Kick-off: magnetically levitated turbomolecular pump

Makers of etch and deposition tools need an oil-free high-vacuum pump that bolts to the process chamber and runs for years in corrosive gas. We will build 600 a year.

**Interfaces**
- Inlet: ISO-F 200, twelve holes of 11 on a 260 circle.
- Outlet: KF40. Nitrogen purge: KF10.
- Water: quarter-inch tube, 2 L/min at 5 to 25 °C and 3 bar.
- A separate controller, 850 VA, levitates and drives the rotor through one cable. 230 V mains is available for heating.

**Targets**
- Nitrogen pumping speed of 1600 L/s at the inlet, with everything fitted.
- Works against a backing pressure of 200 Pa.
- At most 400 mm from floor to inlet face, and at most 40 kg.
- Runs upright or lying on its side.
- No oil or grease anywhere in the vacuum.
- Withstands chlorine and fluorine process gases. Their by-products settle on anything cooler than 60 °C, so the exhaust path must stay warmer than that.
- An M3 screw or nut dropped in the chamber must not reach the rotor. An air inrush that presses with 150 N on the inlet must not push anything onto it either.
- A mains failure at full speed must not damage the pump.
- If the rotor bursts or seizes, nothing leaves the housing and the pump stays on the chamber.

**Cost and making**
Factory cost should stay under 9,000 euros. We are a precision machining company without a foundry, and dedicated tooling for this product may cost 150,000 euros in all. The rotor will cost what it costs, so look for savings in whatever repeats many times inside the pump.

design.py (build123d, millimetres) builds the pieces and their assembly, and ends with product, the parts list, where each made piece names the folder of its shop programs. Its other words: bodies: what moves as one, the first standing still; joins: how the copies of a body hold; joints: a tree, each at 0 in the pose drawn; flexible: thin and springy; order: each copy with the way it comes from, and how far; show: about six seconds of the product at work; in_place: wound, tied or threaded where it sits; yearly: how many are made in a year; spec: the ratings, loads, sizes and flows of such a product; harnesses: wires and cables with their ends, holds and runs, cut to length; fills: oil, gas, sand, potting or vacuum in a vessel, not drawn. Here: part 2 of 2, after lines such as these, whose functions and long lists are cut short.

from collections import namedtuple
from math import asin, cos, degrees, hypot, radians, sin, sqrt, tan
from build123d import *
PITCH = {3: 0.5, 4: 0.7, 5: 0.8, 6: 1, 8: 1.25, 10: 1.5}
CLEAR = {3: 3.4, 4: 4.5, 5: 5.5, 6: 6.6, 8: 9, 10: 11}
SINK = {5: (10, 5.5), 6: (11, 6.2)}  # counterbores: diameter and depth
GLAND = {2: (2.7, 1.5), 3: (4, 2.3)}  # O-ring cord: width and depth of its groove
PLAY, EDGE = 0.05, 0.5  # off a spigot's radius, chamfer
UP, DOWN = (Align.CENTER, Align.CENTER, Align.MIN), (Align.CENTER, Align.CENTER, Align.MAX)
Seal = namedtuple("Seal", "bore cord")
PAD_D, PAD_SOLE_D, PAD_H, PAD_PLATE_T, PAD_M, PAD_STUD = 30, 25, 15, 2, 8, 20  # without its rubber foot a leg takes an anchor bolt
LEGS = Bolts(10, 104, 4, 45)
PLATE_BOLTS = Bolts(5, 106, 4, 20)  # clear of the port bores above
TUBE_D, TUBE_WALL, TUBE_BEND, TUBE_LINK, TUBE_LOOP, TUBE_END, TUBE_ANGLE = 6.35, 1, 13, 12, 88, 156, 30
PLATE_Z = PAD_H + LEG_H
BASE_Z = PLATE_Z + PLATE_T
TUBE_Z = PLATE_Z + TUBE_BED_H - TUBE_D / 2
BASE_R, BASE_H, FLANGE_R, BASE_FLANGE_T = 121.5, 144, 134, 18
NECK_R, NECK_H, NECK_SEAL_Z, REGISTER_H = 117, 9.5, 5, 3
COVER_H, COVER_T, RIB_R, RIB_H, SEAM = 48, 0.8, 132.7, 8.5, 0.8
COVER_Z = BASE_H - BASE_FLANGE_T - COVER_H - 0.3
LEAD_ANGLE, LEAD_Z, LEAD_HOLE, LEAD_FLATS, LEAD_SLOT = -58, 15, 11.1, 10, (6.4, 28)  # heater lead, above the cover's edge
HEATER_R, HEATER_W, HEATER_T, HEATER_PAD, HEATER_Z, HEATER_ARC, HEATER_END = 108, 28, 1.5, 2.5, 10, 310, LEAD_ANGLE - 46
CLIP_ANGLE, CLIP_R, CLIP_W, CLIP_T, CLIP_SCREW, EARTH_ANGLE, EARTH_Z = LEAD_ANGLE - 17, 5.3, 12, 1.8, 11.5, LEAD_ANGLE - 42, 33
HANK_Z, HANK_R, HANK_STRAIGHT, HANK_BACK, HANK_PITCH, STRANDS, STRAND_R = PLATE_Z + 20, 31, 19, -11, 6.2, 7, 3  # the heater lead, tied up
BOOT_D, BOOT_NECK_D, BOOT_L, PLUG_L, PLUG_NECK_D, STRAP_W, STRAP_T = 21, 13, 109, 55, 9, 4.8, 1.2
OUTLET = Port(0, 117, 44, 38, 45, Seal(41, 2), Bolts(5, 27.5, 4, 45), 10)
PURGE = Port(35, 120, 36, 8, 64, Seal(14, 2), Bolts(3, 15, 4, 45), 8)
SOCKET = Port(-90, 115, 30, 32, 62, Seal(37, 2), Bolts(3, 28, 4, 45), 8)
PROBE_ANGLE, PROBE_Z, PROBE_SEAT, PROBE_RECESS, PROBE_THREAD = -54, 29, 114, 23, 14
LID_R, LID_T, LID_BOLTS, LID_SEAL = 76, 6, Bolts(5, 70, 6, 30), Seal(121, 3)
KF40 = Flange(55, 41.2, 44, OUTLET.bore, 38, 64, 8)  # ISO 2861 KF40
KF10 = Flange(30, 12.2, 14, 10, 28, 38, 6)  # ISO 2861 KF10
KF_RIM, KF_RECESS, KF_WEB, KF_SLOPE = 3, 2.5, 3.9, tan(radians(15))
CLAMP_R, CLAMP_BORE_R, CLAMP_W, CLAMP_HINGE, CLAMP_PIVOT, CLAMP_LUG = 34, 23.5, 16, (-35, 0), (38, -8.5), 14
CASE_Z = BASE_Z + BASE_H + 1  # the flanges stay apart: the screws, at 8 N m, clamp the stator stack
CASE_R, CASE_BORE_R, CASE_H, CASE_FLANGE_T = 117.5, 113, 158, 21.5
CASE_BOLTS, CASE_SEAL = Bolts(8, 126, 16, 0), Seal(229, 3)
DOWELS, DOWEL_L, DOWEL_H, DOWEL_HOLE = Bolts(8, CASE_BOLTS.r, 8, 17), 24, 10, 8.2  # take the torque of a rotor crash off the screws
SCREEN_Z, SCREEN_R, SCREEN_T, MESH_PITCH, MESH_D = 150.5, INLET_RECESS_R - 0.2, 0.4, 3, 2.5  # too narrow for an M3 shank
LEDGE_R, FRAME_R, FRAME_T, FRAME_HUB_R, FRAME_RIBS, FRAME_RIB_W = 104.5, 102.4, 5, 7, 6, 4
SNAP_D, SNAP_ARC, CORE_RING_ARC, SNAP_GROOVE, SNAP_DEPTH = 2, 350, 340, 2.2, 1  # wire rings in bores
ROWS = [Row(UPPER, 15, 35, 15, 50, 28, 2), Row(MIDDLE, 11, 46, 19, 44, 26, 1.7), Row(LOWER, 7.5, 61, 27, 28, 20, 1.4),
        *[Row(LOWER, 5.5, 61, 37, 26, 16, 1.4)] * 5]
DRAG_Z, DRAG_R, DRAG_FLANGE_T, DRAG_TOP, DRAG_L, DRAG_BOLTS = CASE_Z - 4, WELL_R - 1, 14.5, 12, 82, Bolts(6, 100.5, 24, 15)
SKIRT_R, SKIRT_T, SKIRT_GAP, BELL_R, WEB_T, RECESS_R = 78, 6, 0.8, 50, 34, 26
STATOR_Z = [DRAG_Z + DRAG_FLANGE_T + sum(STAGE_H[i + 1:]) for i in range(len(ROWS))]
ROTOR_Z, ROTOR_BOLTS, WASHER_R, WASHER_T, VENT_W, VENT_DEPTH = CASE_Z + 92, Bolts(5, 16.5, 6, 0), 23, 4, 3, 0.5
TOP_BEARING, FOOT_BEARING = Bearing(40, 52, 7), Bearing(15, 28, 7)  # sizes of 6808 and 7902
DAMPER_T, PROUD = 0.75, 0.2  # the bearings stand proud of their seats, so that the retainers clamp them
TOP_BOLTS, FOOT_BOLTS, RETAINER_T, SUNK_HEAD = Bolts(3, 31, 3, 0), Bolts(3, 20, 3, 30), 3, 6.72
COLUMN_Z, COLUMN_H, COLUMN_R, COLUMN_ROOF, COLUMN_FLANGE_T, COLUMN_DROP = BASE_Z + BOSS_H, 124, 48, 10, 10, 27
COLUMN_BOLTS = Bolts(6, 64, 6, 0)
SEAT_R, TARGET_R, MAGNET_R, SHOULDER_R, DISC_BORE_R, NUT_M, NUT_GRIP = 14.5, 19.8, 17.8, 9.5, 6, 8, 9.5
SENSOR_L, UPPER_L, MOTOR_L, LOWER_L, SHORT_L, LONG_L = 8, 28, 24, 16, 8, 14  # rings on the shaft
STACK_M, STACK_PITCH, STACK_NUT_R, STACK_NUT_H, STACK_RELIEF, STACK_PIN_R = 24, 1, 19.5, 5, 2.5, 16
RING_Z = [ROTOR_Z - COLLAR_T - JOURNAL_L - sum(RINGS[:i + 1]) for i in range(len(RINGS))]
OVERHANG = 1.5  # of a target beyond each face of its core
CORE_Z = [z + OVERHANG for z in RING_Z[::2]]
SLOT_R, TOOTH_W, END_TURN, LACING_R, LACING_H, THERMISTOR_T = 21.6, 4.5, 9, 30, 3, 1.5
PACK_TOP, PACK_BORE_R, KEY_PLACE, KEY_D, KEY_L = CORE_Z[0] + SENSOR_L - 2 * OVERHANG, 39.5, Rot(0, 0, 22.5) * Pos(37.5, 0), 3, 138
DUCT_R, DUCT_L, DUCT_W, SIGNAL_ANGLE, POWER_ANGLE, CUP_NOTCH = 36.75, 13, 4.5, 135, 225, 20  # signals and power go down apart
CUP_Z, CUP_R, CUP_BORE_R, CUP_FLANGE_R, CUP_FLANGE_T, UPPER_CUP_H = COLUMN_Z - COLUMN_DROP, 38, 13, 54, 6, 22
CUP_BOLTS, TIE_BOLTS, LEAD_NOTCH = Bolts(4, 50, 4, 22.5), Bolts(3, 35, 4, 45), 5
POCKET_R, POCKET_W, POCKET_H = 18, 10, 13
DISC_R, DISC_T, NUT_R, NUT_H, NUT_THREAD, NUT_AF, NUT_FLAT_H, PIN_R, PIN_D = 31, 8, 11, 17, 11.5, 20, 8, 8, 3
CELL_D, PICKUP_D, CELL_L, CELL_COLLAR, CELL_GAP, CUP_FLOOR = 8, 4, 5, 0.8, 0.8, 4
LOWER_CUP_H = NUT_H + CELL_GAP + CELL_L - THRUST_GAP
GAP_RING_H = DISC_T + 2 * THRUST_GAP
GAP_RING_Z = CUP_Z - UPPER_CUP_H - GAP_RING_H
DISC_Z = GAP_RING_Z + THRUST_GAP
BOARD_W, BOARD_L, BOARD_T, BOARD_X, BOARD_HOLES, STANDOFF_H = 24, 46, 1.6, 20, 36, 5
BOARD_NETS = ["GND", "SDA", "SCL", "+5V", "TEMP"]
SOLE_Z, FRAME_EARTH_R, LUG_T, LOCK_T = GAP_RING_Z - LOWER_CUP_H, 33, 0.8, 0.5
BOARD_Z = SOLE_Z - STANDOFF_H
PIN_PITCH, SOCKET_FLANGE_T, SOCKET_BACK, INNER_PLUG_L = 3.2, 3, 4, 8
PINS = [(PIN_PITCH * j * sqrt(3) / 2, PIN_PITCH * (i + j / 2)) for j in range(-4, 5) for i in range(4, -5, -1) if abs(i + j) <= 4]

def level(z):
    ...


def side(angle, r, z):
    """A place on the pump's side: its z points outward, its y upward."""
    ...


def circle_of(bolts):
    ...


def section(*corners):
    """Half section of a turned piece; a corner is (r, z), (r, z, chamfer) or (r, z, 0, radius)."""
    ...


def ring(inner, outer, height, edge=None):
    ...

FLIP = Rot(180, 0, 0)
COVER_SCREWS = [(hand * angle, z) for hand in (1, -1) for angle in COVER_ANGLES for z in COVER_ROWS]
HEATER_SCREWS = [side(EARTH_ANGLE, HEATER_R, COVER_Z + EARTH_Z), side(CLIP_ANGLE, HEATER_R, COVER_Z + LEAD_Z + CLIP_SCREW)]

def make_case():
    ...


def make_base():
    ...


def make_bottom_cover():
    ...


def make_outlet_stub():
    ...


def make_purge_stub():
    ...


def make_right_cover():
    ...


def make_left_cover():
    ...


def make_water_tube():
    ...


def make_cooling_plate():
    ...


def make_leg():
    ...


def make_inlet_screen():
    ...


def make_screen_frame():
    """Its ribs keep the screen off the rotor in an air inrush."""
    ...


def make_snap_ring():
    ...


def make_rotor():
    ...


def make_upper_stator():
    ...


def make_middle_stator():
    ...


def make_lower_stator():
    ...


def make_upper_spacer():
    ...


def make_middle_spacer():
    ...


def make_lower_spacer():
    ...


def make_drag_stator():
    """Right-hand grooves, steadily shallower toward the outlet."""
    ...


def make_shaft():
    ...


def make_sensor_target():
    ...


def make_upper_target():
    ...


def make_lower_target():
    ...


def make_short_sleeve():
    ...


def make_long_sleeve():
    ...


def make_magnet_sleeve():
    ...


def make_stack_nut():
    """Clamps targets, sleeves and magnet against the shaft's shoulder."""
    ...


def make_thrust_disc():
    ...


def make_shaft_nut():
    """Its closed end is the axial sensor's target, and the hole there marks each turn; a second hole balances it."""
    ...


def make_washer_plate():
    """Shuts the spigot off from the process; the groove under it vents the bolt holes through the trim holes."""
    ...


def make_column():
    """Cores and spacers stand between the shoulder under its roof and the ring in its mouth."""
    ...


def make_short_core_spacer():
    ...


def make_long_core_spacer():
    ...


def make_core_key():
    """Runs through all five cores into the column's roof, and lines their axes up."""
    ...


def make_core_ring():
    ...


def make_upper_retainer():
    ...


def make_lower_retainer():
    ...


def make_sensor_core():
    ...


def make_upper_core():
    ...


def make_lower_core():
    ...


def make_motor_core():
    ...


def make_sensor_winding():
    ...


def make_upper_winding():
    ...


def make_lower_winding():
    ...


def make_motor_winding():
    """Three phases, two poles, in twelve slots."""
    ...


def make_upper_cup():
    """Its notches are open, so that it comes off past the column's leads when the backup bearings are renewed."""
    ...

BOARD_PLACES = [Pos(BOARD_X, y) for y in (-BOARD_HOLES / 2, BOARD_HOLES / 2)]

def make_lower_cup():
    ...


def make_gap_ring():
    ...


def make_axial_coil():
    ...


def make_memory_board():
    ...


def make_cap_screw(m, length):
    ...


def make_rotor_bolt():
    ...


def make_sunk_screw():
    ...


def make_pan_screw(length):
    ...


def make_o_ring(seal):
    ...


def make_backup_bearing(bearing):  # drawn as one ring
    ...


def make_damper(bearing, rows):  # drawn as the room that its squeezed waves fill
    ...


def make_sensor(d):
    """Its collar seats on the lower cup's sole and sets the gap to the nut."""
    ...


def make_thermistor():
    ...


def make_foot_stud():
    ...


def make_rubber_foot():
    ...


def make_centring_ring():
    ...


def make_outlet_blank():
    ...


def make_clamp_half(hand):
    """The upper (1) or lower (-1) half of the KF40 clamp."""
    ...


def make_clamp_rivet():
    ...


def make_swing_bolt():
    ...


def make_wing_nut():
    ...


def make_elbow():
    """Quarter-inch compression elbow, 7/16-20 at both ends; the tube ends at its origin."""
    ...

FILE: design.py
def make_elbow_nut():
    with BuildPart() as nut:
        with BuildSketch(Plane.XY.offset(-14)):
            RegularPolygon(7.15, 6, major_radius=False)
        extrude(amount=12.7)
        revolve(section((TUBE_D / 2, -14), (8.4, -14, 1.5), (8.4, -1.3, 1.5), (5.55, -1.3), (5.55, -8), (TUBE_D / 2, -8)), Axis.Z, mode=Mode.INTERSECT)
    return nut.part


def make_connector():
    """Shell size 28 of MIL-DTL-5015, with a dense insert of size 20 contacts."""
    with BuildPart() as connector:
        with BuildSketch():
            RectangleRounded(50.8, 50.8, 5)
        extrude(amount=SOCKET_FLANGE_T)
        add(ring(19.5, 22.2, 18, EDGE))
        Cylinder(SOCKET.bore / 2 - 0.3, SOCKET_BACK, align=DOWN)
        with Locations(*PINS):
            Cylinder(0.5, 13, align=UP)
        with Locations((0, 19.5)):  # key
            Box(2.4, 3, 16, align=UP)
        with Locations(*circle_of(SOCKET.bolts)):
            Hole(1.85)
    return connector.part


def make_base_probe():
    with BuildPart() as probe:
        revolve(section((0, -12), (4, -12, 1), (4, 0), (9, 0), (9, 7, EDGE), (6.5, 7), (6.5, 2), (0, 2)), Axis.Z)
        with Locations(level(7)):  # slots for a tubular key
            Box(PROBE_RECESS, 2.5, 2, align=DOWN, mode=Mode.SUBTRACT)
        with PolarLocations(3, 3, 90):
            Cylinder(0.5, 6, align=UP)
    return probe.part


def make_band_heater():
    """The unheated pad at its end takes live and neutral."""
    with BuildPart() as heater:
        for thickness, arc in (HEATER_T, HEATER_ARC), (HEATER_PAD, 12):
            with BuildSketch(Plane.YZ), Locations((-HEATER_R - thickness, 0)):
                Rectangle(thickness, HEATER_W, align=Align.MIN)
            revolve(axis=-Axis.Z, revolution_arc=arc)
    return heater.part


def make_fuse_holder():
    body, neck = BOOT_D / 2, BOOT_NECK_D / 2
    with BuildPart() as boot:
        revolve(section((0, 0), (neck, 0, 0, 2), (neck, 18), (body, 21, 0, 2), (body, 83, 0, 2), (neck + 1, 87), (neck, BOOT_L, 0, 1), (0, BOOT_L)), Axis.Z)
    return boot.part


def make_plug():
    with BuildPart() as plug:
        Cylinder(PLUG_NECK_D / 2, 10, align=DOWN)
        extrude(section((-5, -8), (-9, -17, 0, 8), (-9, -PLUG_L, 0, 1), (9, -PLUG_L, 0, 1), (9, -17, 0, 8), (5, -8)), 5, both=True)
        fillet(plug.faces().filter_by(Axis.Y).edges(), 0.9)
        with Locations(*[(0, 0, -20 - 1.6 * i) for i in range(9)]):  # grip
            Box(11, 11, 0.8)
        with Locations(level(7 - PLUG_L)):  # latches
            Box(20, 3, 2)
        with Locations(level(-PLUG_L)):  # shroud with an off-centre key; the earth pin, in the middle, leads
            Box(15, 7, 9, align=UP, mode=Mode.SUBTRACT)
            with Locations((2.5, 3)):
                Box(1.5, 2, 9, align=UP)
        for x, length in (-5, 6), (0, 8), (5, 6):
            with Locations((x, 0, 9 - PLUG_L)):
                Cylinder(0.8, length, align=DOWN)
    return plug.part


def strand(i, turn=0):
    """Where strand i of the hank passes its tie, or lies so many degrees round the bend after it."""
    hand, depth = (-1) ** (i + 1), HANK_BACK + HANK_PITCH * (i / 2 + turn / 360)
    height = hand * (HANK_STRAIGHT + HANK_R * sin(radians(turn))) if turn else TIES[i % 2].position.Z - HANK_Z
    return (HANK * Pos(hand * HANK_R * cos(radians(turn)), -depth, height)).position


def make_cable_tie(n, d, head):
    """Drawn round one side of the hank and a piece of diameter d; head is the angle of its lock."""
    strands = [Plane(TIES[n]).to_local_coords(strand(i)) for i in range(n, STRANDS, 2)]
    with BuildPart() as tie:
        with BuildSketch(mode=Mode.PRIVATE) as bundle:
            Circle(d / 2)
            with Locations(*[(p.X, p.Y) for p in strands]):
                Circle(STRAND_R)
            make_hull()
        extrude(offset(bundle.sketch, STRAP_T, mode=Mode.PRIVATE) - bundle.sketch, STRAP_W / 2, both=True)
        with PolarLocations(d / 2 + 3, 1, head):
            Box(5, 7, 7)
    return tie.part


def make_cord_bush():
    """Two halves that snap into the hole; their barbs catch the sheet on both sides of its slot."""
    r, grip = LEAD_HOLE / 2, COVER_T + 0.3  # drawn closed and without its ridges
    with BuildPart() as bush:
        revolve(section((STRAND_R, -3.5), (r - 0.4, -3.5), (r + 0.8, -grip), (r - 0.1, -grip), (r - 0.1, 0), (7.05, 0), (7.05, 6, 0, 0.8), (STRAND_R, 6)), Axis.Z)
        with GridLocations(0, LEAD_FLATS + 3.8, 1, 2):
            Box(2 * LEAD_HOLE, 4, 4, align=DOWN, mode=Mode.SUBTRACT)
    return bush.part


def make_cord_clip():  # anchors the cord to the base
    with BuildPart() as clip:
        with BuildSketch(Plane.YZ), Locations((-CLIP_SCREW, 0)):
            Rectangle(CLIP_SCREW + CLIP_W / 2, CLIP_T, align=Align.MIN)
            with Locations((0, CLIP_R)):
                Circle(CLIP_R)
                Circle(STRAND_R - 0.15, mode=Mode.SUBTRACT)
        extrude(amount=CLIP_W / 2, both=True)
        Hole(CLEAR[4] / 2)
    return clip.part


def on(port, lift=0):
    return side(port.angle, port.r + lift, BASE_Z + port.z)


def seated(face, seal):
    return face * level(-GLAND[seal.cord][1] / 2) * make_o_ring(seal)


def screws(face, bolts, length, way=Rot(0, 0, 0)):
    screw = make_cap_screw(bolts.m, length)
    return [face * place * way * screw for place in circle_of(bolts)]


STATORS = [Location((0, 0, z), (0, 0, 90 * i + turn)) for i, z in enumerate(STATOR_Z) for turn in (0, 180)]
SPACERS = [level(z + row.stator.t) for z, row in zip(STATOR_Z, ROWS)]
TOP_FACE, FOOT_FACE = level(COLUMN_Z + COLUMN_H + PROUD), level(CUP_Z + PROUD)
CLAMP = on(OUTLET, KF40.length + KF_WEB / 2)
ELBOWS = [side(TUBE_ANGLE, TUBE_END, TUBE_Z), side(-TUBE_ANGLE, TUBE_END, TUBE_Z) * Rot(0, 0, 100)]
BUSH = side(LEAD_ANGLE, RIB_R + COVER_T, BASE_Z + COVER_Z + LEAD_Z)
EARTH, CLIP = level(BASE_Z) * HEATER_SCREWS
FRAME_EARTH = Pos(0, FRAME_EARTH_R, SOLE_Z) * FLIP
HANK = Location((-108, -94, HANK_Z), (0, 0, -25))
BOOT, PLUG = HANK * Pos(16, -20.5, -50), HANK * Location((-27, -17, 29), (0, 11, 0))
TIES = [PLUG * level(-4), BOOT * level(42)]

if __name__ == "__main__":
    assembly = Compound(children=[
        level(BASE_Z) * make_base(),  # Base-1
        level(CASE_Z) * make_case(),  # Case-1
        level(BASE_Z + BASE_H + NECK_SEAL_Z) * make_o_ring(CASE_SEAL),  # Case O-ring-1
        *screws(level(CASE_Z + CASE_FLANGE_T), CASE_BOLTS, 35),  # Case screw
        *level(BASE_Z + BASE_H + DOWEL_H - DOWEL_L) * circle_of(DOWELS) * ring(0, DOWELS.m / 2, DOWEL_L, 0.8),  # Dowel
        level(CASE_Z + SCREEN_Z - FRAME_T) * make_screen_frame(),  # Screen frame-1
        level(CASE_Z + SCREEN_Z) * make_inlet_screen(),  # Inlet screen-1
        level(CASE_Z + SCREEN_Z + SCREEN_T) * make_cap_screw(4, 6),  # Screen screw-1
        level(CASE_Z + SCREEN_Z + SCREEN_T + SNAP_D / 2) * make_snap_ring(),  # Snap ring-1
        level(DRAG_Z) * make_drag_stator(),  # Drag stator-1
        *screws(level(DRAG_Z + DRAG_TOP - SINK[DRAG_BOLTS.m][1]), DRAG_BOLTS, 16),  # Drag screw
        *STATORS[:2] * make_upper_stator(),  # Upper stator
        *STATORS[2:4] * make_middle_stator(),  # Middle stator
        *STATORS[4:] * make_lower_stator(),  # Lower stator
        *SPACERS[:2] * make_upper_spacer(),  # Upper spacer
        SPACERS[2] * make_middle_spacer(),  # Middle spacer-1
        *SPACERS[3:] * make_lower_spacer(),  # Lower spacer
        level(ROTOR_Z) * make_rotor(),  # Rotor-1
        level(ROTOR_Z) * make_shaft(),  # Shaft-1
        level(ROTOR_Z + WEB_T) * make_washer_plate(),  # Washer plate-1
        *level(ROTOR_Z + WEB_T + WASHER_T) * circle_of(ROTOR_BOLTS) * make_rotor_bolt(),  # Rotor bolt
        *[level(RING_Z[0]), level(RING_Z[8])] * make_sensor_target(),  # Sensor target
        *[level(RING_Z[1]), level(RING_Z[7])] * make_short_sleeve(),  # Short sleeve
        level(RING_Z[2]) * make_upper_target(),  # Upper target-1
        *[level(RING_Z[3]), level(RING_Z[5])] * make_long_sleeve(),  # Long sleeve
        level(RING_Z[4]) * ring(SEAT_R, MAGNET_R, MOTOR_L, EDGE),  # Motor magnet-1
        level(RING_Z[4]) * make_magnet_sleeve(),  # Magnet sleeve-1
        level(RING_Z[6]) * make_lower_target(),  # Lower target-1
        level(RING_Z[-1] - STACK_NUT_H) * make_stack_nut(),  # Stack nut-1
        level(DISC_Z) * make_thrust_disc(),  # Thrust disc-1
        level(DISC_Z - NUT_H) * make_shaft_nut(),  # Shaft nut-1
        level(COLUMN_Z) * make_column(),  # Column-1
        *screws(level(COLUMN_Z + COLUMN_FLANGE_T), COLUMN_BOLTS, 20),  # Column screw
        *[level(CORE_Z[0]), level(CORE_Z[4])] * make_sensor_core(),  # Sensor core
        *[level(CORE_Z[0]), level(CORE_Z[4])] * make_sensor_winding(),  # Sensor winding
        level(CORE_Z[1]) * make_upper_core(),  # Upper core-1
        level(CORE_Z[1]) * make_upper_winding(),  # Upper winding-1
        level(CORE_Z[2]) * make_motor_core(),  # Motor core-1
        level(CORE_Z[2]) * make_motor_winding(),  # Motor winding-1
        level(CORE_Z[3]) * make_lower_core(),  # Lower core-1
        level(CORE_Z[3]) * make_lower_winding(),  # Lower winding-1
        Location((0, 0, CORE_Z[2]), (0, 0, SIGNAL_ANGLE)) * make_thermistor(),  # Motor thermistor-1
        *[level(RING_Z[i] - OVERHANG) for i in (1, 7)] * make_short_core_spacer(),  # Short core spacer
        *[level(RING_Z[i] - OVERHANG) for i in (3, 5)] * make_long_core_spacer(),  # Long core spacer
        level(CORE_Z[-1]) * KEY_PLACE * make_core_key(),  # Core key-1
        level(CORE_Z[-1] - SNAP_D / 2) * make_core_ring(),  # Core ring-1
        TOP_FACE * level(-TOP_BEARING.width) * make_backup_bearing(TOP_BEARING),  # Upper backup bearing-1
        TOP_FACE * level(-TOP_BEARING.width) * make_damper(TOP_BEARING, 1),  # Upper tolerance ring-1
        TOP_FACE * make_upper_retainer(),  # Upper retainer-1
        *screws(TOP_FACE * level(RETAINER_T), TOP_BOLTS, 8),  # Retainer screw
        *[FOOT_FACE * level(-i * FOOT_BEARING.width) for i in (1, 2)] * make_backup_bearing(FOOT_BEARING),  # Lower backup bearing
        FOOT_FACE * level(-2 * FOOT_BEARING.width) * make_damper(FOOT_BEARING, 2),  # Lower tolerance ring-1
        FOOT_FACE * make_lower_retainer(),  # Lower retainer-1
        *FOOT_FACE * level(RETAINER_T) * circle_of(FOOT_BOLTS) * make_sunk_screw(),  # Sunk screw
        level(CUP_Z) * make_upper_cup(),  # Upper cup-1
        *screws(level(CUP_Z - CUP_FLANGE_T), CUP_BOLTS, 12, FLIP),  # Cup screw
        level(GAP_RING_Z) * make_gap_ring(),  # Gap ring-1
        level(GAP_RING_Z) * make_lower_cup(),  # Lower cup-1
        *[level(CUP_Z - UPPER_CUP_H + POCKET_H) * FLIP, level(GAP_RING_Z - POCKET_H)] * make_axial_coil(),  # Axial coil
        *screws(level(GAP_RING_Z - LOWER_CUP_H), TIE_BOLTS, 40, FLIP),  # Tie screw
        level(SOLE_Z) * make_sensor(CELL_D),  # Axial sensor-1
        Pos(-PIN_R, 0, SOLE_Z) * make_sensor(PICKUP_D),  # Speed pickup-1
        *level(BOARD_Z) * BOARD_PLACES * ring(1.6, 3, STANDOFF_H),  # Board spacer
        Pos(BOARD_X, 0, BOARD_Z) * FLIP * make_memory_board(),  # Memory board-1
        *level(BOARD_Z - BOARD_T) * FLIP * BOARD_PLACES * make_cap_screw(3, 10),  # Board screw
        level(BASE_Z - LID_T) * make_bottom_cover(),  # Bottom cover-1
        seated(level(BASE_Z) * FLIP, LID_SEAL),  # Bottom O-ring-1
        *screws(level(BASE_Z - LID_T), LID_BOLTS, 16, FLIP),  # Bottom screw
        on(SOCKET) * make_connector(),  # Connector-1
        on(SOCKET, -SOCKET_BACK - INNER_PLUG_L) * ring(0, SOCKET.bore / 2 - 1, INNER_PLUG_L, EDGE),  # Spindle plug-1
        seated(on(SOCKET), SOCKET.seal),  # Connector O-ring-1
        *screws(on(SOCKET, SOCKET_FLANGE_T), SOCKET.bolts, 8),  # Connector screw
        side(PROBE_ANGLE, PROBE_SEAT, BASE_Z + PROBE_Z) * make_base_probe(),  # Base probe-1
        on(PURGE) * make_purge_stub(),  # Purge stub-1
        seated(on(PURGE), PURGE.seal),  # Purge O-ring-1
        *screws(on(PURGE, KF10.foot_t), PURGE.bolts, 12),  # Purge screw
        on(PURGE, KF10.length) * ring(0, KF10.rim / 2, 0.5),  # Purge cap-1
        on(OUTLET) * make_outlet_stub(),  # Outlet stub-1
        seated(on(OUTLET), OUTLET.seal),  # Outlet O-ring-1
        *screws(on(OUTLET, KF40.foot_t), OUTLET.bolts, 16),  # Outlet screw
        CLAMP * make_centring_ring(),  # Centring ring-1
        CLAMP * make_o_ring(Seal(42, 5)),  # Centring seal-1
        CLAMP * level(KF_WEB / 2) * make_outlet_blank(),  # Outlet blank-1
        CLAMP * make_clamp_half(1),  # Upper clamp half-1
        CLAMP * make_clamp_half(-1),  # Lower clamp half-1
        *[CLAMP * Pos(*CLAMP_HINGE), CLAMP * Pos(*CLAMP_PIVOT)] * make_clamp_rivet(),  # Clamp rivet
        CLAMP * Pos(*CLAMP_PIVOT) * make_swing_bolt(),  # Swing bolt-1
        CLAMP * Location((CLAMP_PIVOT[0], CLAMP_LUG, 0), (-90, 0, 90)) * make_wing_nut(),  # Wing nut-1
        level(PLATE_Z) * make_cooling_plate(),  # Cooling plate-1
        *screws(level(PLATE_Z + SINK[PLATE_BOLTS.m][1]) * FLIP, PLATE_BOLTS, 16),  # Plate screw
        level(TUBE_Z) * make_water_tube(),  # Water tube-1
        *ELBOWS * make_elbow(),  # Elbow
        *ELBOWS * make_elbow_nut(),  # Elbow nut
        *level(PAD_H) * circle_of(LEGS) * make_leg(),  # Leg
        *level(PAD_H) * circle_of(LEGS) * make_foot_stud(),  # Foot stud
        *level(PAD_H) * circle_of(LEGS) * make_rubber_foot(),  # Rubber foot
        Location((0, 0, BASE_Z + COVER_Z + HEATER_Z), (0, 0, HEATER_END)) * make_band_heater(),  # Band heater-1
        *[at * level(LUG_T) for at in (EARTH, FRAME_EARTH)] * ring(2.15, 4, LOCK_T),  # Lock washer
        *[at * level(LUG_T + LOCK_T) for at in (EARTH, FRAME_EARTH)] * make_cap_screw(4, 8),  # Earth screw
        CLIP * make_cord_clip(),  # Cord clip-1
        CLIP * level(CLIP_T) * make_cap_screw(4, 8),  # Clip screw-1
        level(BASE_Z + COVER_Z) * make_right_cover(),  # Right cover-1
        level(BASE_Z + COVER_Z) * make_left_cover(),  # Left cover-1
        *[side(angle, RIB_R + COVER_T, BASE_Z + COVER_Z + z) for angle, z in COVER_SCREWS] * make_pan_screw(6),  # Cover screw
        BUSH * make_cord_bush(),  # Strain relief bush-1
        BOOT * make_fuse_holder(),  # Fuse holder-1
        PLUG * make_plug(),  # Plug-1
        TIES[0] * make_cable_tie(0, PLUG_NECK_D, 180),  # Short cable tie-1
        TIES[1] * make_cable_tie(1, BOOT_D, -40),  # Long cable tie-1
    ])


def made(material, finish, *names):
    return {name: {"folder": name.lower().replace(" ", "_"), "material": material, "finish": finish} for name in names}


def unit(what, material, finish, grams):
    return {"bought": what, "material": material, "finish": finish, "grams": grams}


def copies(name, last, first=1):
    return [f"{name}-{i}" for i in range(first, last + 1)]


def put(names, way=(0, 0, 1), travel=40):
    return {"put": [names] if isinstance(names, str) else names, "from": list(way), "travel": travel}


def group(name, first, *steps):
    return {"group": name, "steps": [{"put": [first]}, *steps]}


def outward(angle, length=1):
    return list(side(angle, length, 0).position)


def port_steps(name, port, lift):
    """The screws come in from the side, behind the stub's rim."""
    way = outward(port.angle)
    return [put(f"{name} O-ring-1", way), put(f"{name} stub-1", way),
            *[{"put": [f"{name} screw-{i + 1}"], "path": [outward(port.angle, lift), list((side(port.angle, 0, 0) * place).position * 0.3), outward(port.angle, 40)]}
              for i, place in enumerate(circle_of(port.bolts))]]


def stage_steps(i):
    return [put(STATOR_HALVES[2 * i], outward(90 * i + 180), 120), put(STATOR_HALVES[2 * i + 1], outward(90 * i), 120), put(SPACER_RINGS[i], travel=150)]


BELOW = (0, 0, -1)
WOUND = [("Sensor core-1", "Sensor winding-1"), ("Upper core-1", "Upper winding-1"), ("Motor core-1", "Motor winding-1"),
         ("Lower core-1", "Lower winding-1"), ("Sensor core-2", "Sensor winding-2")]
SHAFT_RINGS = ["Sensor target-1", "Short sleeve-1", "Upper target-1", "Long sleeve-1", "Long sleeve-2", "Lower target-1", "Short sleeve-2", "Sensor target-2"]
STATOR_HALVES = copies("Upper stator", 2) + copies("Middle stator", 2) + copies("Lower stator", len(STATORS) - 4)
SPACER_RINGS = copies("Upper spacer", 2) + copies("Middle spacer", 1) + copies("Lower spacer", len(SPACERS) - 3)
CORE_SPACERS = ["Short core spacer-1", "Long core spacer-1", "Long core spacer-2", "Short core spacer-2"]
FOOT, FEEDTHROUGH = "rubber foot with stud 30 x 15, M8 x 20, 40 kg", "hermetic circular connector, shell 28, 61 pins 5 A, square flange, with its keyed PEEK plug for the vacuum side"
KF_CLAMP, KF_RING, ELBOW = "die-cast hinged swing clamp for KF40", "stainless KF40 centring ring with its FKM O-ring 42 x 5", "compression union elbow for 1/4 inch tube, with nut and ferrules"
CLAMP_PARTS = ["Upper clamp half-1", "Lower clamp half-1", "Clamp rivet-1", "Clamp rivet-2", "Swing bolt-1", "Wing nut-1"]
STRAPS = ["Short cable tie-1", "Long cable tie-1"]


# ---- Wiring

def polar(r, angle, z):
    return list(side(angle + 90, r, z).position)


def end(copy, place, by="lead", pitch=1.2, **more):
    return {"on": copy, "by": by, "at": list(place.position), "out": list(Plane(place).z_dir), "row": list(Plane(place).x_dir), "pitch": pitch, **more}


def leads(name, start, nets, wire, pin, runs, after="Board screw-1", **holds):
    """A unit's own leads, soldered to the spindle's plug from that pin on."""
    face, (size, *amps) = on(SOCKET, -SOCKET_BACK - INNER_PLUG_L), wire
    colours = ["green-yellow"] if nets == ["PE"] else ["black", "brown", "orange", "red", "white", "blue"]
    pins = {str(n): (face * Pos(*PINS[n - 1])).position for n in range(pin, pin + len(nets))}
    plug = end("Spindle plug-1", face * FLIP, "solder", at=list(sum(pins.values()) / len(pins)), pins={n: list(at) for n, at in pins.items()})
    return {"name": f"{name} leads", "after": after, "ends": {"unit": start, "plug": plug}, "holds": holds, "runs": runs,
            "wires": [[net, f"unit.{i + 1}", f"plug.{pin + i}", f"{size} PTFE {colours[i]}", *amps] for i, net in enumerate(nets)]}


def dab(at, along=(-1, 0, 0), piece="Lower cup-1"):
    """Vacuum epoxy."""
    return {"by": "glue", "on": piece, "at": at, "along": list(along)}


def twisted(*via, **more):
    return {"via": list(via), "cover": "twisted", **more}


def column_leads(name, copy, nets, wire, pin, angle, z, inside, beyond, r=LACING_R):
    """They go down a duct in the cores, leave the potting under the last one, and hang free through a notch of the upper cup."""
    start = end(copy, side(angle + 90, r, z), pitch=0.9 if wire[1] < 1 else 1.2)
    way = [beyond, polar(CUP_R + 5, angle, CUP_Z - CUP_FLANGE_T), polar(CUP_R + 10, angle, GAP_RING_Z - 10), "plug"]
    if not inside:
        return leads(name, start, nets, wire, pin, [twisted("unit", *way)], "Core ring-1")
    runs = [{"via": ["unit", inside, polar(DUCT_R, angle, z), "resin"], "dressed": True, **({"cover": "twisted"} if wire[1] < 1 else {})}, twisted("resin", *way)]
    return leads(name, start, nets, wire, pin, runs, "Core ring-1", resin=dab(polar(DUCT_R, angle, CORE_Z[-1] + 1), BELOW, "Sensor core-2"))


def spindle_harnesses():
    """Signals take pins 1 to 26 and power 36 to 61; the row between them is left to earth. Each motor phase has two pins."""
    signal, power, phase = ("AWG28", 0.05), ("AWG24", 2.8), ("AWG22", 3.75)
    sensor, bearing, pair = ["OSC+", "OSC-", "X", "Y"], ["X+", "XC", "X-", "Y+", "YC", "Y-"], ["A", "B"]
    lift, pull = (side(SOCKET.angle, POCKET_R + POCKET_W - 0.2, GAP_RING_Z + z) for z in (GAP_RING_H + LEAD_NOTCH / 2, -LEAD_NOTCH / 2))
    cell = level(SOLE_Z - CELL_COLLAR) * FLIP
    return [
        column_leads("Upper sensor", "Sensor winding-1", sensor, signal, 1, SIGNAL_ANGLE - 6, CORE_Z[0] - 1.7, 121, 150),
        column_leads("Thermistor", "Motor thermistor-1", pair, signal, 12, SIGNAL_ANGLE, CORE_Z[2] - 3.5, 44, 150, LACING_R + THERMISTOR_T),
        column_leads("Lower sensor", "Sensor winding-2", sensor, signal, 6, SIGNAL_ANGLE + 6, CORE_Z[4] - 1.7, 0, 150),
        column_leads("Upper bearing", "Upper winding-1", bearing, power, 44, POWER_ANGLE, CORE_Z[1] - 4.2, 82, 150),
        column_leads("Motor", "Motor winding-1", list("UUVVWW"), phase, 51, POWER_ANGLE + 6, CORE_Z[2] - 4.5, 44, 150),
        column_leads("Lower bearing", "Lower winding-1", bearing, power, 36, POWER_ANGLE - 6, CORE_Z[3] - 4.2, 14.5, 150),
        leads("Upper axial", end("Axial coil-1", lift), pair, power, 57, [twisted("unit", 117, "plug")]),
        leads("Lower axial", end("Axial coil-2", pull), pair, power, 60, [twisted("unit", 117, "plug")]),
        leads("Axial sensor", end("Axial sensor-1", cell), pair, signal, 10, [twisted("unit", 38, "floor", 124, "plug")], floor=dab([-28, 8, SOLE_Z - 0.9])),
        leads("Speed pickup", end("Speed pickup-1", Pos(-PIN_R, 0) * cell), pair, signal, 17, [twisted("unit", 137, "plug")]),
        leads("Memory", {"board": "Memory board-1", "ref": "J1"}, BOARD_NETS, signal, 22, [["unit", 50, "floor"], twisted("floor", 124, "plug")],
              floor=dab([-28, -8, SOLE_Z - 1.2])),
        leads("Frame earth", end("Earth screw-2", FRAME_EARTH * Rot(0, 0, -40) * Rot(0, -90, 0), "ring M4"), ["PE"], ["AWG18"], 35,
              [["unit", 35, "floor", 124, "plug"]], floor=dab([-28, 14, SOLE_Z - 1]))]


def mains_cable(colour, d, start, to):
    return [{"kind": f"3x0.75 {colour} silicone cable", "d": d, "from": start, "to": to,
             "cores": [["L", "1", "1", "brown", 1.3], ["PE", "2", "2", "green-yellow", 0], ["N", "3", "3", "blue", 1.3]]}]


def heater_harnesses():
    """The jacket ends behind the clip; the earth core goes straight to its screw, with the most slack."""
    inward = list(-Plane(CLIP).x_dir)
    ties = {f"strand {i}": {"by": STRAPS[i % 2], "after": STRAPS[i % 2], "at": list(strand(i)), "along": list(Plane(TIES[i % 2]).z_dir * (-1) ** (i + 1))}
            for i in range(STRANDS)}
    hank = [word for i, length in enumerate([158, 122] * (STRANDS // 2) + [108])
            for word in (f"strand {i}", length, *[list(strand(i, turn)) for turn in (30, 70, 110, 150)])]
    return [
        {"name": "Heater lead", "after": "Earth screw-1",
         "ends": {"heater": end("Band heater-1", side(HEATER_END, HEATER_R + HEATER_PAD / 2, BUSH.position.Z) * Rot(0, 90, 90), "solder", 5),
                  "earth": end("Earth screw-1", EARTH * Rot(0, 0, 180) * Rot(0, -90, 0), "ring M4"),
                  "cores": {"by": "strip", "at": list((CLIP * Pos(-CLIP_W, -CLIP_SCREW, CLIP_R)).position), "along": inward},
                  "fuse": end("Fuse holder-1", BOOT * side(-90, BOOT_NECK_D / 2, 7), "mould")},
         "holds": {"clip": {"by": "Cord clip-1", "at": list((CLIP * Pos(0, -CLIP_SCREW, CLIP_R)).position), "along": inward},
                   "bush": {"by": "Strain relief bush-1", "at": list(BUSH.position), "along": outward(LEAD_ANGLE)}, **ties},
         "runs": [["heater", 47, "cores"], ["earth", 57, "cores"], ["cores", 12, "clip", 47, "bush", 75, *hank[:-2], "fuse"]],
         "wires": [["L", "cores.1", "heater.1", "0.75 mm2 silicone brown", 1.3], ["PE", "cores.2", "earth.1", "0.75 mm2 silicone green-yellow"],
                   ["N", "cores.3", "heater.2", "0.75 mm2 silicone blue", 1.3]],
         "cables": mains_cable("grey", 2 * STRAND_R, "cores", "fuse")},
        {"name": "Plug lead", "after": "Plug-1",
         "ends": {"fuse": end("Fuse holder-1", BOOT * level(BOOT_L), "mould"),
                  "plug": end("Plug-1", PLUG, "mould", drawn="Plug-1", keyed="off-centre rib in the shroud")},
         "runs": [["fuse", 88, list((HANK * Pos(0, -19, 76)).position), "plug"]], "cables": mains_cable("black", 5.5, "fuse", "plug")}]


product = {
    "name": "Maglev turbomolecular pump",
    "yearly": 600,
    "pieces": {
        **made("stainless steel 304", "stainless", "Case", "Inlet screen", "Outlet stub", "Purge stub", "Washer plate", "Short sleeve",
               "Long sleeve", "Upper retainer", "Lower retainer", "Gap ring", "Screen frame", "Stack nut", "Core key"),
        **made("stainless steel 304", "polished stainless", "Right cover", "Left cover"),
        **made("stainless steel 316L", "stainless", "Water tube"),
        **made("aluminium 6061-T6", "nickel", "Base", "Column", "Drag stator", "Bottom cover", "Upper spacer", "Middle spacer", "Lower spacer"),
        **made("aluminium 6061-T6", "aluminium", "Cooling plate", "Short core spacer", "Long core spacer"),
        **made("aluminium 5052-H32", "nickel", "Upper stator", "Middle stator", "Lower stator"),
        **made("aluminium 7075-T6", "nickel", "Rotor"),
        **made("alloy steel 42CrMo4", "nickel", "Shaft", "Thrust disc", "Shaft nut"),
        **made("mild steel S235", "nickel", "Upper cup", "Lower cup"),
        **made("free-cutting steel 11SMnPb30", "nickel", "Leg"),
        **made("titanium grade 5", "titanium", "Magnet sleeve"),
        **made("electrical steel NO20", "steel", "Sensor target", "Upper target", "Lower target", "Sensor core", "Motor core"),
        **made("electrical steel M270-35A", "steel", "Upper core", "Lower core"),
        **made("copper winding", "copper", "Sensor winding", "Upper winding", "Lower winding", "Motor winding", "Axial coil"),
        **made("FR4", "green", "Memory board"),
        **{name: {**piece, "flexible": True} for name, piece in made("stainless spring steel 301", "stainless", "Snap ring", "Core ring").items()},
        **{name: {"bought": f"ISO4762 {size}", "finish": "stainless"} for name, size in {
            "Case screw": "M8x35", "Drag screw": "M6x16", "Column screw": "M6x20", "Retainer screw": "M3x8", "Cup screw": "M4x12",
            "Tie screw": "M3x40", "Board screw": "M3x10", "Bottom screw": "M5x16", "Connector screw": "M3x8", "Purge screw": "M3x12",
            "Outlet screw": "M5x16", "Earth screw": "M4x8", "Plate screw": "M5x16", "Screen screw": "M4x6", "Clip screw": "M4x8"}.items()},
        "Rotor bolt": {**unit("vented socket cap screw M5 x 45, A4-80", "stainless steel 316", "stainless", 8),
                       "threads": [{"male": True, "d": 5, "pitch": PITCH[5], "from": [0, 0, -23], "to": [0, 0, -45]}]},
        "Sunk screw": {"bought": "ISO10642 M3x8", "finish": "stainless"},
        "Dowel": {"bought": f"ISO2338 {DOWELS.m}x{DOWEL_L}", "finish": "stainless"},
        "Cover screw": {"bought": "ISO7045 M3x6", "finish": "stainless"},
        **{f"{name} O-ring": {"bought": f"ORING {seal.bore}x{seal.cord}", "material": "rubber FKM"} for name, seal in {
            "Case": CASE_SEAL, "Bottom": LID_SEAL, "Connector": SOCKET.seal, "Purge": PURGE.seal, "Outlet": OUTLET.seal}.items()},
        "Motor magnet": unit("SmCo ring magnet 35.6 h5 x 29 H6 x 24, ground and chamfered, two poles across", "magnet SmCo", "steel", 67),
        "Upper backup bearing": unit("cageless full-complement touchdown ball bearing 40 x 52 x 7, ceramic balls, MoS2 film", "stainless steel 440C", "stainless", 30),
        "Lower backup bearing": unit("cageless full-complement angular-contact touchdown ball bearing 15 x 28 x 7, ceramic balls, MoS2 film, "
                                     "one of a preloaded face-to-face pair ground to 14 +-0.01", "stainless steel 440C", "stainless", 15),
        "Upper tolerance ring": unit("corrugated tolerance ring 52 x 6.5 for a seat of 53.5", "stainless spring steel 301", "stainless", 1.8),
        "Lower tolerance ring": unit("corrugated tolerance ring 28 x 13.5 for a seat of 29.5", "stainless spring steel 301", "stainless", 2),
        "Motor thermistor": unit("NTC thermistor 10k, 200 C, in a pad 5 x 4 x 1.5, with leads", "polyimide", "brown plastic", 0.1),
        "Axial sensor": unit("inductive sensor cell 8 x 5, with collar and leads", "PEEK", "black plastic", 2),
        "Speed pickup": unit("magnetic speed pickup 4 x 5, with collar and leads", "PEEK", "black plastic", 0.4),
        "Board spacer": unit("aluminium round spacer M3 x 5, plain, outside 6", "aluminium", "aluminium", 0.3),
        "Connector": unit(FEEDTHROUGH, "stainless steel 304", "stainless", 130),
        "Spindle plug": unit(FEEDTHROUGH, "PEEK", "beige plastic", 12),
        "Base probe": {**unit("screw-in Pt100 probe M8 with 3-pin socket", "stainless steel 304", "stainless", 12),
                       "threads": [{"male": True, "d": 8, "pitch": 1.25, "from": [0, 0, 0], "to": [0, 0, -12]}]},
        "Purge cap": unit("self-adhesive port cover 30 x 0.5", "PVC", "black plastic", 0.5),  # keeps dust out in storage; no vacuum seal
        "Centring ring": unit(KF_RING, "stainless steel 304", "stainless", 6),
        "Centring seal": unit(KF_RING, "rubber FKM", "black rubber", 5.4),
        "Outlet blank": unit("KF40 blanking cap with a 15 degree back, stainless", "stainless steel 304", "stainless", 77),
        "Upper clamp half": unit(KF_CLAMP, "aluminium", "aluminium", 33),
        "Lower clamp half": unit(KF_CLAMP, "aluminium", "aluminium", 33),
        "Clamp rivet": unit(KF_CLAMP, "stainless steel 304", "stainless", 2),
        "Swing bolt": unit(KF_CLAMP, "stainless steel 304", "stainless", 6),
        "Wing nut": unit(KF_CLAMP, "zinc", "nickel", 10),
        "Elbow": unit(ELBOW, "stainless steel 316", "stainless", 28),
        "Elbow nut": unit(ELBOW, "stainless steel 316", "stainless", 10),
        "Rubber foot": unit(FOOT, "rubber NBR", "black rubber", 9),
        "Foot stud": {**unit(FOOT, "zinc steel", "zinc steel", 16),
                      "threads": [{"male": True, "d": PAD_M, "pitch": PITCH[PAD_M], "from": [0, 0, 0], "to": [0, 0, PAD_STUD]}]},
        "Band heater": unit("silicone heater band 585 x 28, 230 V 300 W, with thermostat and thermal fuse", "silicone", "red plastic", 45),
        "Strain relief bush": unit("split nylon strain relief bush for a hole of 11.1 x 10 in sheet of 0.8 and a cord of 6", "PA66", "white plastic", 1.2),
        "Cord clip": unit("P-clip 6 mm, stainless band 12 wide with a silicone liner, M4", "stainless steel 304", "stainless", 5),  # drawn as one piece
        "Lock washer": unit("toothed lock washer DIN 6797, 4.3 x 8 x 0.5", "stainless steel 304", "stainless", 0.1),  # drawn without teeth
        "Fuse holder": unit("in-line fuse holder in a boot, fuse T2A 250 V, neutral and earth led through", "PVC", "#cfcdc4 plastic", 30),
        "Plug": unit("flat latching plug, keyed, 3 shrouded pins with leading earth, 250 V 5 A", "PA66", "grey plastic", 11),

        "Short cable tie": {**unit("nylon tie 120 x 4.8, closed and cut off", "PA66", "black plastic", 1), "flexible": True},
        "Long cable tie": {**unit("nylon tie 160 x 4.8, closed and cut off", "PA66", "black plastic", 1.2), "flexible": True},
    },
    "bodies": {"housing": ["Base-1"],
               "rotor": ["Rotor-1", "Shaft-1", "Washer plate-1", *copies("Rotor bolt", 6), *SHAFT_RINGS, "Motor magnet-1", "Magnet sleeve-1",
                         "Stack nut-1", "Thrust disc-1", "Shaft nut-1"]},
    "joins": [
        *[[name, "Shaft-1", "glue"] for name in SHAFT_RINGS],  # slid on cold in retaining compound, and clamped by the stack nut
        ["Rotor-1", "Shaft-1", "press"],  # shrunk: the rotor at 110 C, the column at 150 C, the magnet sleeve at 220 C
        *[[name, "Shaft-1", "glue"] for name in ("Stack nut-1", "Shaft nut-1")],  # screwed tight; the epoxy only locks the thread
        *[[name, "Base-1", "press"] for name in copies("Dowel", DOWELS.n)],
        ["Motor magnet-1", "Shaft-1", "glue"], ["Magnet sleeve-1", "Motor magnet-1", "press"],
        *[[stack, "Column-1", "press"] for stack, _ in WOUND],
        *[[winding, stack, "glue"] for stack, winding in WOUND],  # wound round the poles, then impregnated
        ["Axial coil-1", "Upper cup-1", "glue"], ["Axial coil-2", "Lower cup-1", "glue"],
        ["Axial sensor-1", "Lower cup-1", "glue"], ["Speed pickup-1", "Lower cup-1", "glue"],
        ["Core key-1", "Column-1", "glue"], ["Motor thermistor-1", "Motor winding-1", "glue"],
        ["Core ring-1", "Column-1", "snap"], ["Strain relief bush-1", "Left cover-1", "snap"],
        ["Snap ring-1", "Case-1", "snap"], ["Band heater-1", "Base-1", "glue"], ["Purge cap-1", "Purge stub-1", "glue"],
        ["Upper clamp half-1", "Outlet stub-1", "clamp"],  # both halves wedge the blank against the stub
        ["Short cable tie-1", "Plug-1", "tie"], ["Long cable tie-1", "Fuse holder-1", "tie"],  # each is tied to the hank of its own cable
        ["Water tube-1", "Cooling plate-1", "glue"],  # bedded in heat-conducting epoxy
        *[[name, "Water tube-1", "crimp"] for name in copies("Elbow", 2) + copies("Elbow nut", 2)],  # the nut screws onto the elbow and swages two ferrules
    ],
    # The rotor floats on five magnetic axes and touches nothing; the bought clamp stays shut, without its pivots
    "joints": [{"name": "spin", "type": "hinge", "on": "housing", "moves": "rotor", "at": [0, 0, ROTOR_Z], "axis": [0, 0, -1]}],
    "order": [
        group("magnet", "Motor magnet-1", put("Magnet sleeve-1")),
        # the built shaft is then finish-ground between centres, lacquered and balanced
        group("shaft", "Shaft-1", *[put(name, BELOW, 200) for name in [*SHAFT_RINGS[:4], "@magnet", *SHAFT_RINGS[4:], "Stack nut-1"]]),
        *[group(f"wound {i}", stack, {"put": [winding], "in_place": "wound"}) for i, (stack, winding) in enumerate(WOUND)],
        group("pack", "Core key-1", *[put(name, BELOW, 160) for name in ("@wound 0", CORE_SPACERS[0], "@wound 1", CORE_SPACERS[1], "@wound 2")],
              put("Motor thermistor-1", polar(1, SIGNAL_ANGLE, 0)),
              *[put(name, BELOW, 160) for name in (CORE_SPACERS[2], "@wound 3", CORE_SPACERS[3], "@wound 4")]),
        group("upper cup", "Upper cup-1", put("Axial coil-1", BELOW), put("Lower tolerance ring-1"), put("Lower backup bearing-2"),
              put("Lower backup bearing-1"), put("Lower retainer-1"), put(copies("Sunk screw", 3))),
        group("lower cup", "Lower cup-1", put("Axial coil-2"), put(["Axial sensor-1", "Speed pickup-1"], BELOW)),
        group("spindle", "Column-1", put("@pack", BELOW, 160), {"put": ["Core ring-1"], "in_place": "opened"},
              put("Upper tolerance ring-1"), put("Upper backup bearing-1"), put("Upper retainer-1"), put(copies("Retainer screw", 3)), put("@shaft", travel=210),
              put("@upper cup", BELOW, 60), put(copies("Cup screw", 4), BELOW), put("Thrust disc-1", BELOW), put("Shaft nut-1", BELOW),
              put("Gap ring-1", BELOW), put("@lower cup", BELOW), put(copies("Tie screw", 4), BELOW, 50),
              put("Lock washer-2", BELOW), put("Earth screw-2", BELOW),
              put(copies("Board spacer", 2), BELOW), put("Memory board-1", BELOW), put(copies("Board screw", 2), BELOW)),
        group("cooler", "Cooling plate-1", put("Water tube-1", BELOW)),
        group("screen", "Screen frame-1", put("Inlet screen-1"), put("Screen screw-1")),
        {"put": ["Base-1"]}, put(copies("Dowel", DOWELS.n)), put("@spindle", travel=160), put(copies("Column screw", 6), travel=200),
        # the plug is wired and tested with the spindle on the bench, passes out through the port and is mated there
        *[put(names, outward(SOCKET.angle)) for names in ("Connector O-ring-1", ["Connector-1", "Spindle plug-1"], copies("Connector screw", 4))],
        *[put(names, BELOW) for names in ("Bottom O-ring-1", "Bottom cover-1", copies("Bottom screw", 6), "@cooler", copies("Plate screw", 4), copies("Leg", 4))],
        *[put([f"Foot stud-{i}", f"Rubber foot-{i}"], BELOW) for i in range(1, LEGS.n + 1)],
        {"put": ["Case O-ring-1"], "in_place": "opened"},  # stretched over the neck
        put("Drag stator-1", travel=210), put(copies("Drag screw", DRAG_BOLTS.n)),
        # rotor and shaft are then trimmed as one, by set screws in the washer plate and, with the lower cup off, in the thrust disc
        put("Rotor-1", travel=210), put("Washer plate-1"), put(copies("Rotor bolt", 6), travel=70),
        *[step for i in reversed(range(len(ROWS))) for step in stage_steps(i)],
        put("Case-1", travel=160),
        *[{"put": [f"Case screw-{i + 1}"], "path": [[0, 0, 40], list(place.position * 0.3)]} for i, place in enumerate(circle_of(CASE_BOLTS))],
        put("@screen"), {"put": ["Snap ring-1"], "in_place": "opened"},  # squeezed shut, then let spring into its groove
        *port_steps("Outlet", OUTLET, 17), *port_steps("Purge", PURGE, 12.5), put("Base probe-1", outward(PROBE_ANGLE)),
        {"put": ["Band heater-1"], "in_place": "wound"},  # a flat band, laid once round the base in silicone adhesive
        put("Lock washer-1", outward(EARTH_ANGLE)), put("Earth screw-1", outward(EARTH_ANGLE)),
        put("Cord clip-1", outward(CLIP_ANGLE)), put("Clip screw-1", outward(CLIP_ANGLE)),
        put("Right cover-1", (1, 0, 0), 150), put("Left cover-1", (-1, 0, 0), 150), put("Strain relief bush-1", outward(LEAD_ANGLE)),
        *[put(f"Cover screw-{i + 1}", outward(angle)) for i, (angle, _) in enumerate(COVER_SCREWS)],
        put(["Elbow-1", "Elbow nut-1"], outward(TUBE_ANGLE)), put(["Elbow-2", "Elbow nut-2"], outward(-TUBE_ANGLE)),
        put("Purge cap-1", outward(PURGE.angle)), put(["Centring ring-1", "Centring seal-1"], outward(0)), put("Outlet blank-1", outward(0)),
        {"put": CLAMP_PARTS, "in_place": "opened"},
        put(["Fuse holder-1", "Plug-1"], outward(LEAD_ANGLE)), {"put": STRAPS, "in_place": "tied"},  # holder and plug come moulded on the cable
    ],
    "harnesses": [*spindle_harnesses(), *heater_harnesses()],
    # cores, windings and their leads are vacuum-cast in the column round a mandrel, which leaves the air gap open to the purge
    "fills": [{"in": "Column-1", "of": "epoxy potting", "litres": 0.2}],
    "show": [{"move": {"spin": 1440}, "seconds": 6, "steady": True}],
    "spec": {
        "mates": [["Case-1", "ISO-F200 flange", [0, 0, CASE_Z + CASE_H], [0, 0, 1]],
                  ["Outlet stub-1", "KF40 flange", list(on(OUTLET, KF40.length).position), outward(OUTLET.angle)],
                  ["Purge stub-1", "KF10 flange", list(on(PURGE, KF10.length).position), outward(PURGE.angle)]],
        "vacuum": ["Case-1", "Base-1", "Bottom cover-1", "Outlet stub-1", "Purge stub-1", "Connector-1"],
        "mbar": 1e-9, "bake_c": 120,  # both hold at the inlet flange only
        "wetted": ["Case-1", "Inlet screen-1", "Screen frame-1", "Screen screw-1", "Snap ring-1", "Rotor-1", "Washer plate-1",
                   *copies("Rotor bolt", 6), *STATOR_HALVES, *SPACER_RINGS, "Drag stator-1", *copies("Drag screw", DRAG_BOLTS.n),
                   "Column-1", "Base-1", "Outlet stub-1", "Case O-ring-1", "Outlet O-ring-1",
                   # these only while the purge is off
                   "Shaft-1", *SHAFT_RINGS, "Magnet sleeve-1", "Stack nut-1", "Thrust disc-1", "Shaft nut-1", "Upper backup bearing-1",
                   *copies("Lower backup bearing", 2), "Upper cup-1", "Lower cup-1", "Memory board-1", "Bottom cover-1", "Connector-1", "Purge stub-1"],
        "meets": ["Cl2", "N2"],
        "volts": 230, "watts": 850,  # drawn by the separate controller; the heater takes 300 W more through its own plug
        "rpm": 36500, "grams": 35000, "range_c": [5, 80], "hot": {"Band heater-1": 100},
        "size": [None, None, CASE_Z + CASE_H],
        "flows": [{"of": "water", "bar": 3, "in": list((ELBOWS[0] * level(8)).position), "out": list((ELBOWS[1] * level(8)).position), "bore": 4},
                  {"of": "gas", "bar": 0, "in": [60, 0, CASE_Z + CASE_H - 2], "out": list(on(OUTLET, KF40.length - 5).position)},
                  {"of": "nitrogen", "bar": 0, "in": list(on(PURGE, KF10.length - 5).position), "out": list(on(OUTLET, KF40.length - 5).position)}],
        "loads": [{"in": "Water tube-1", "bar": 3}],
    },
}
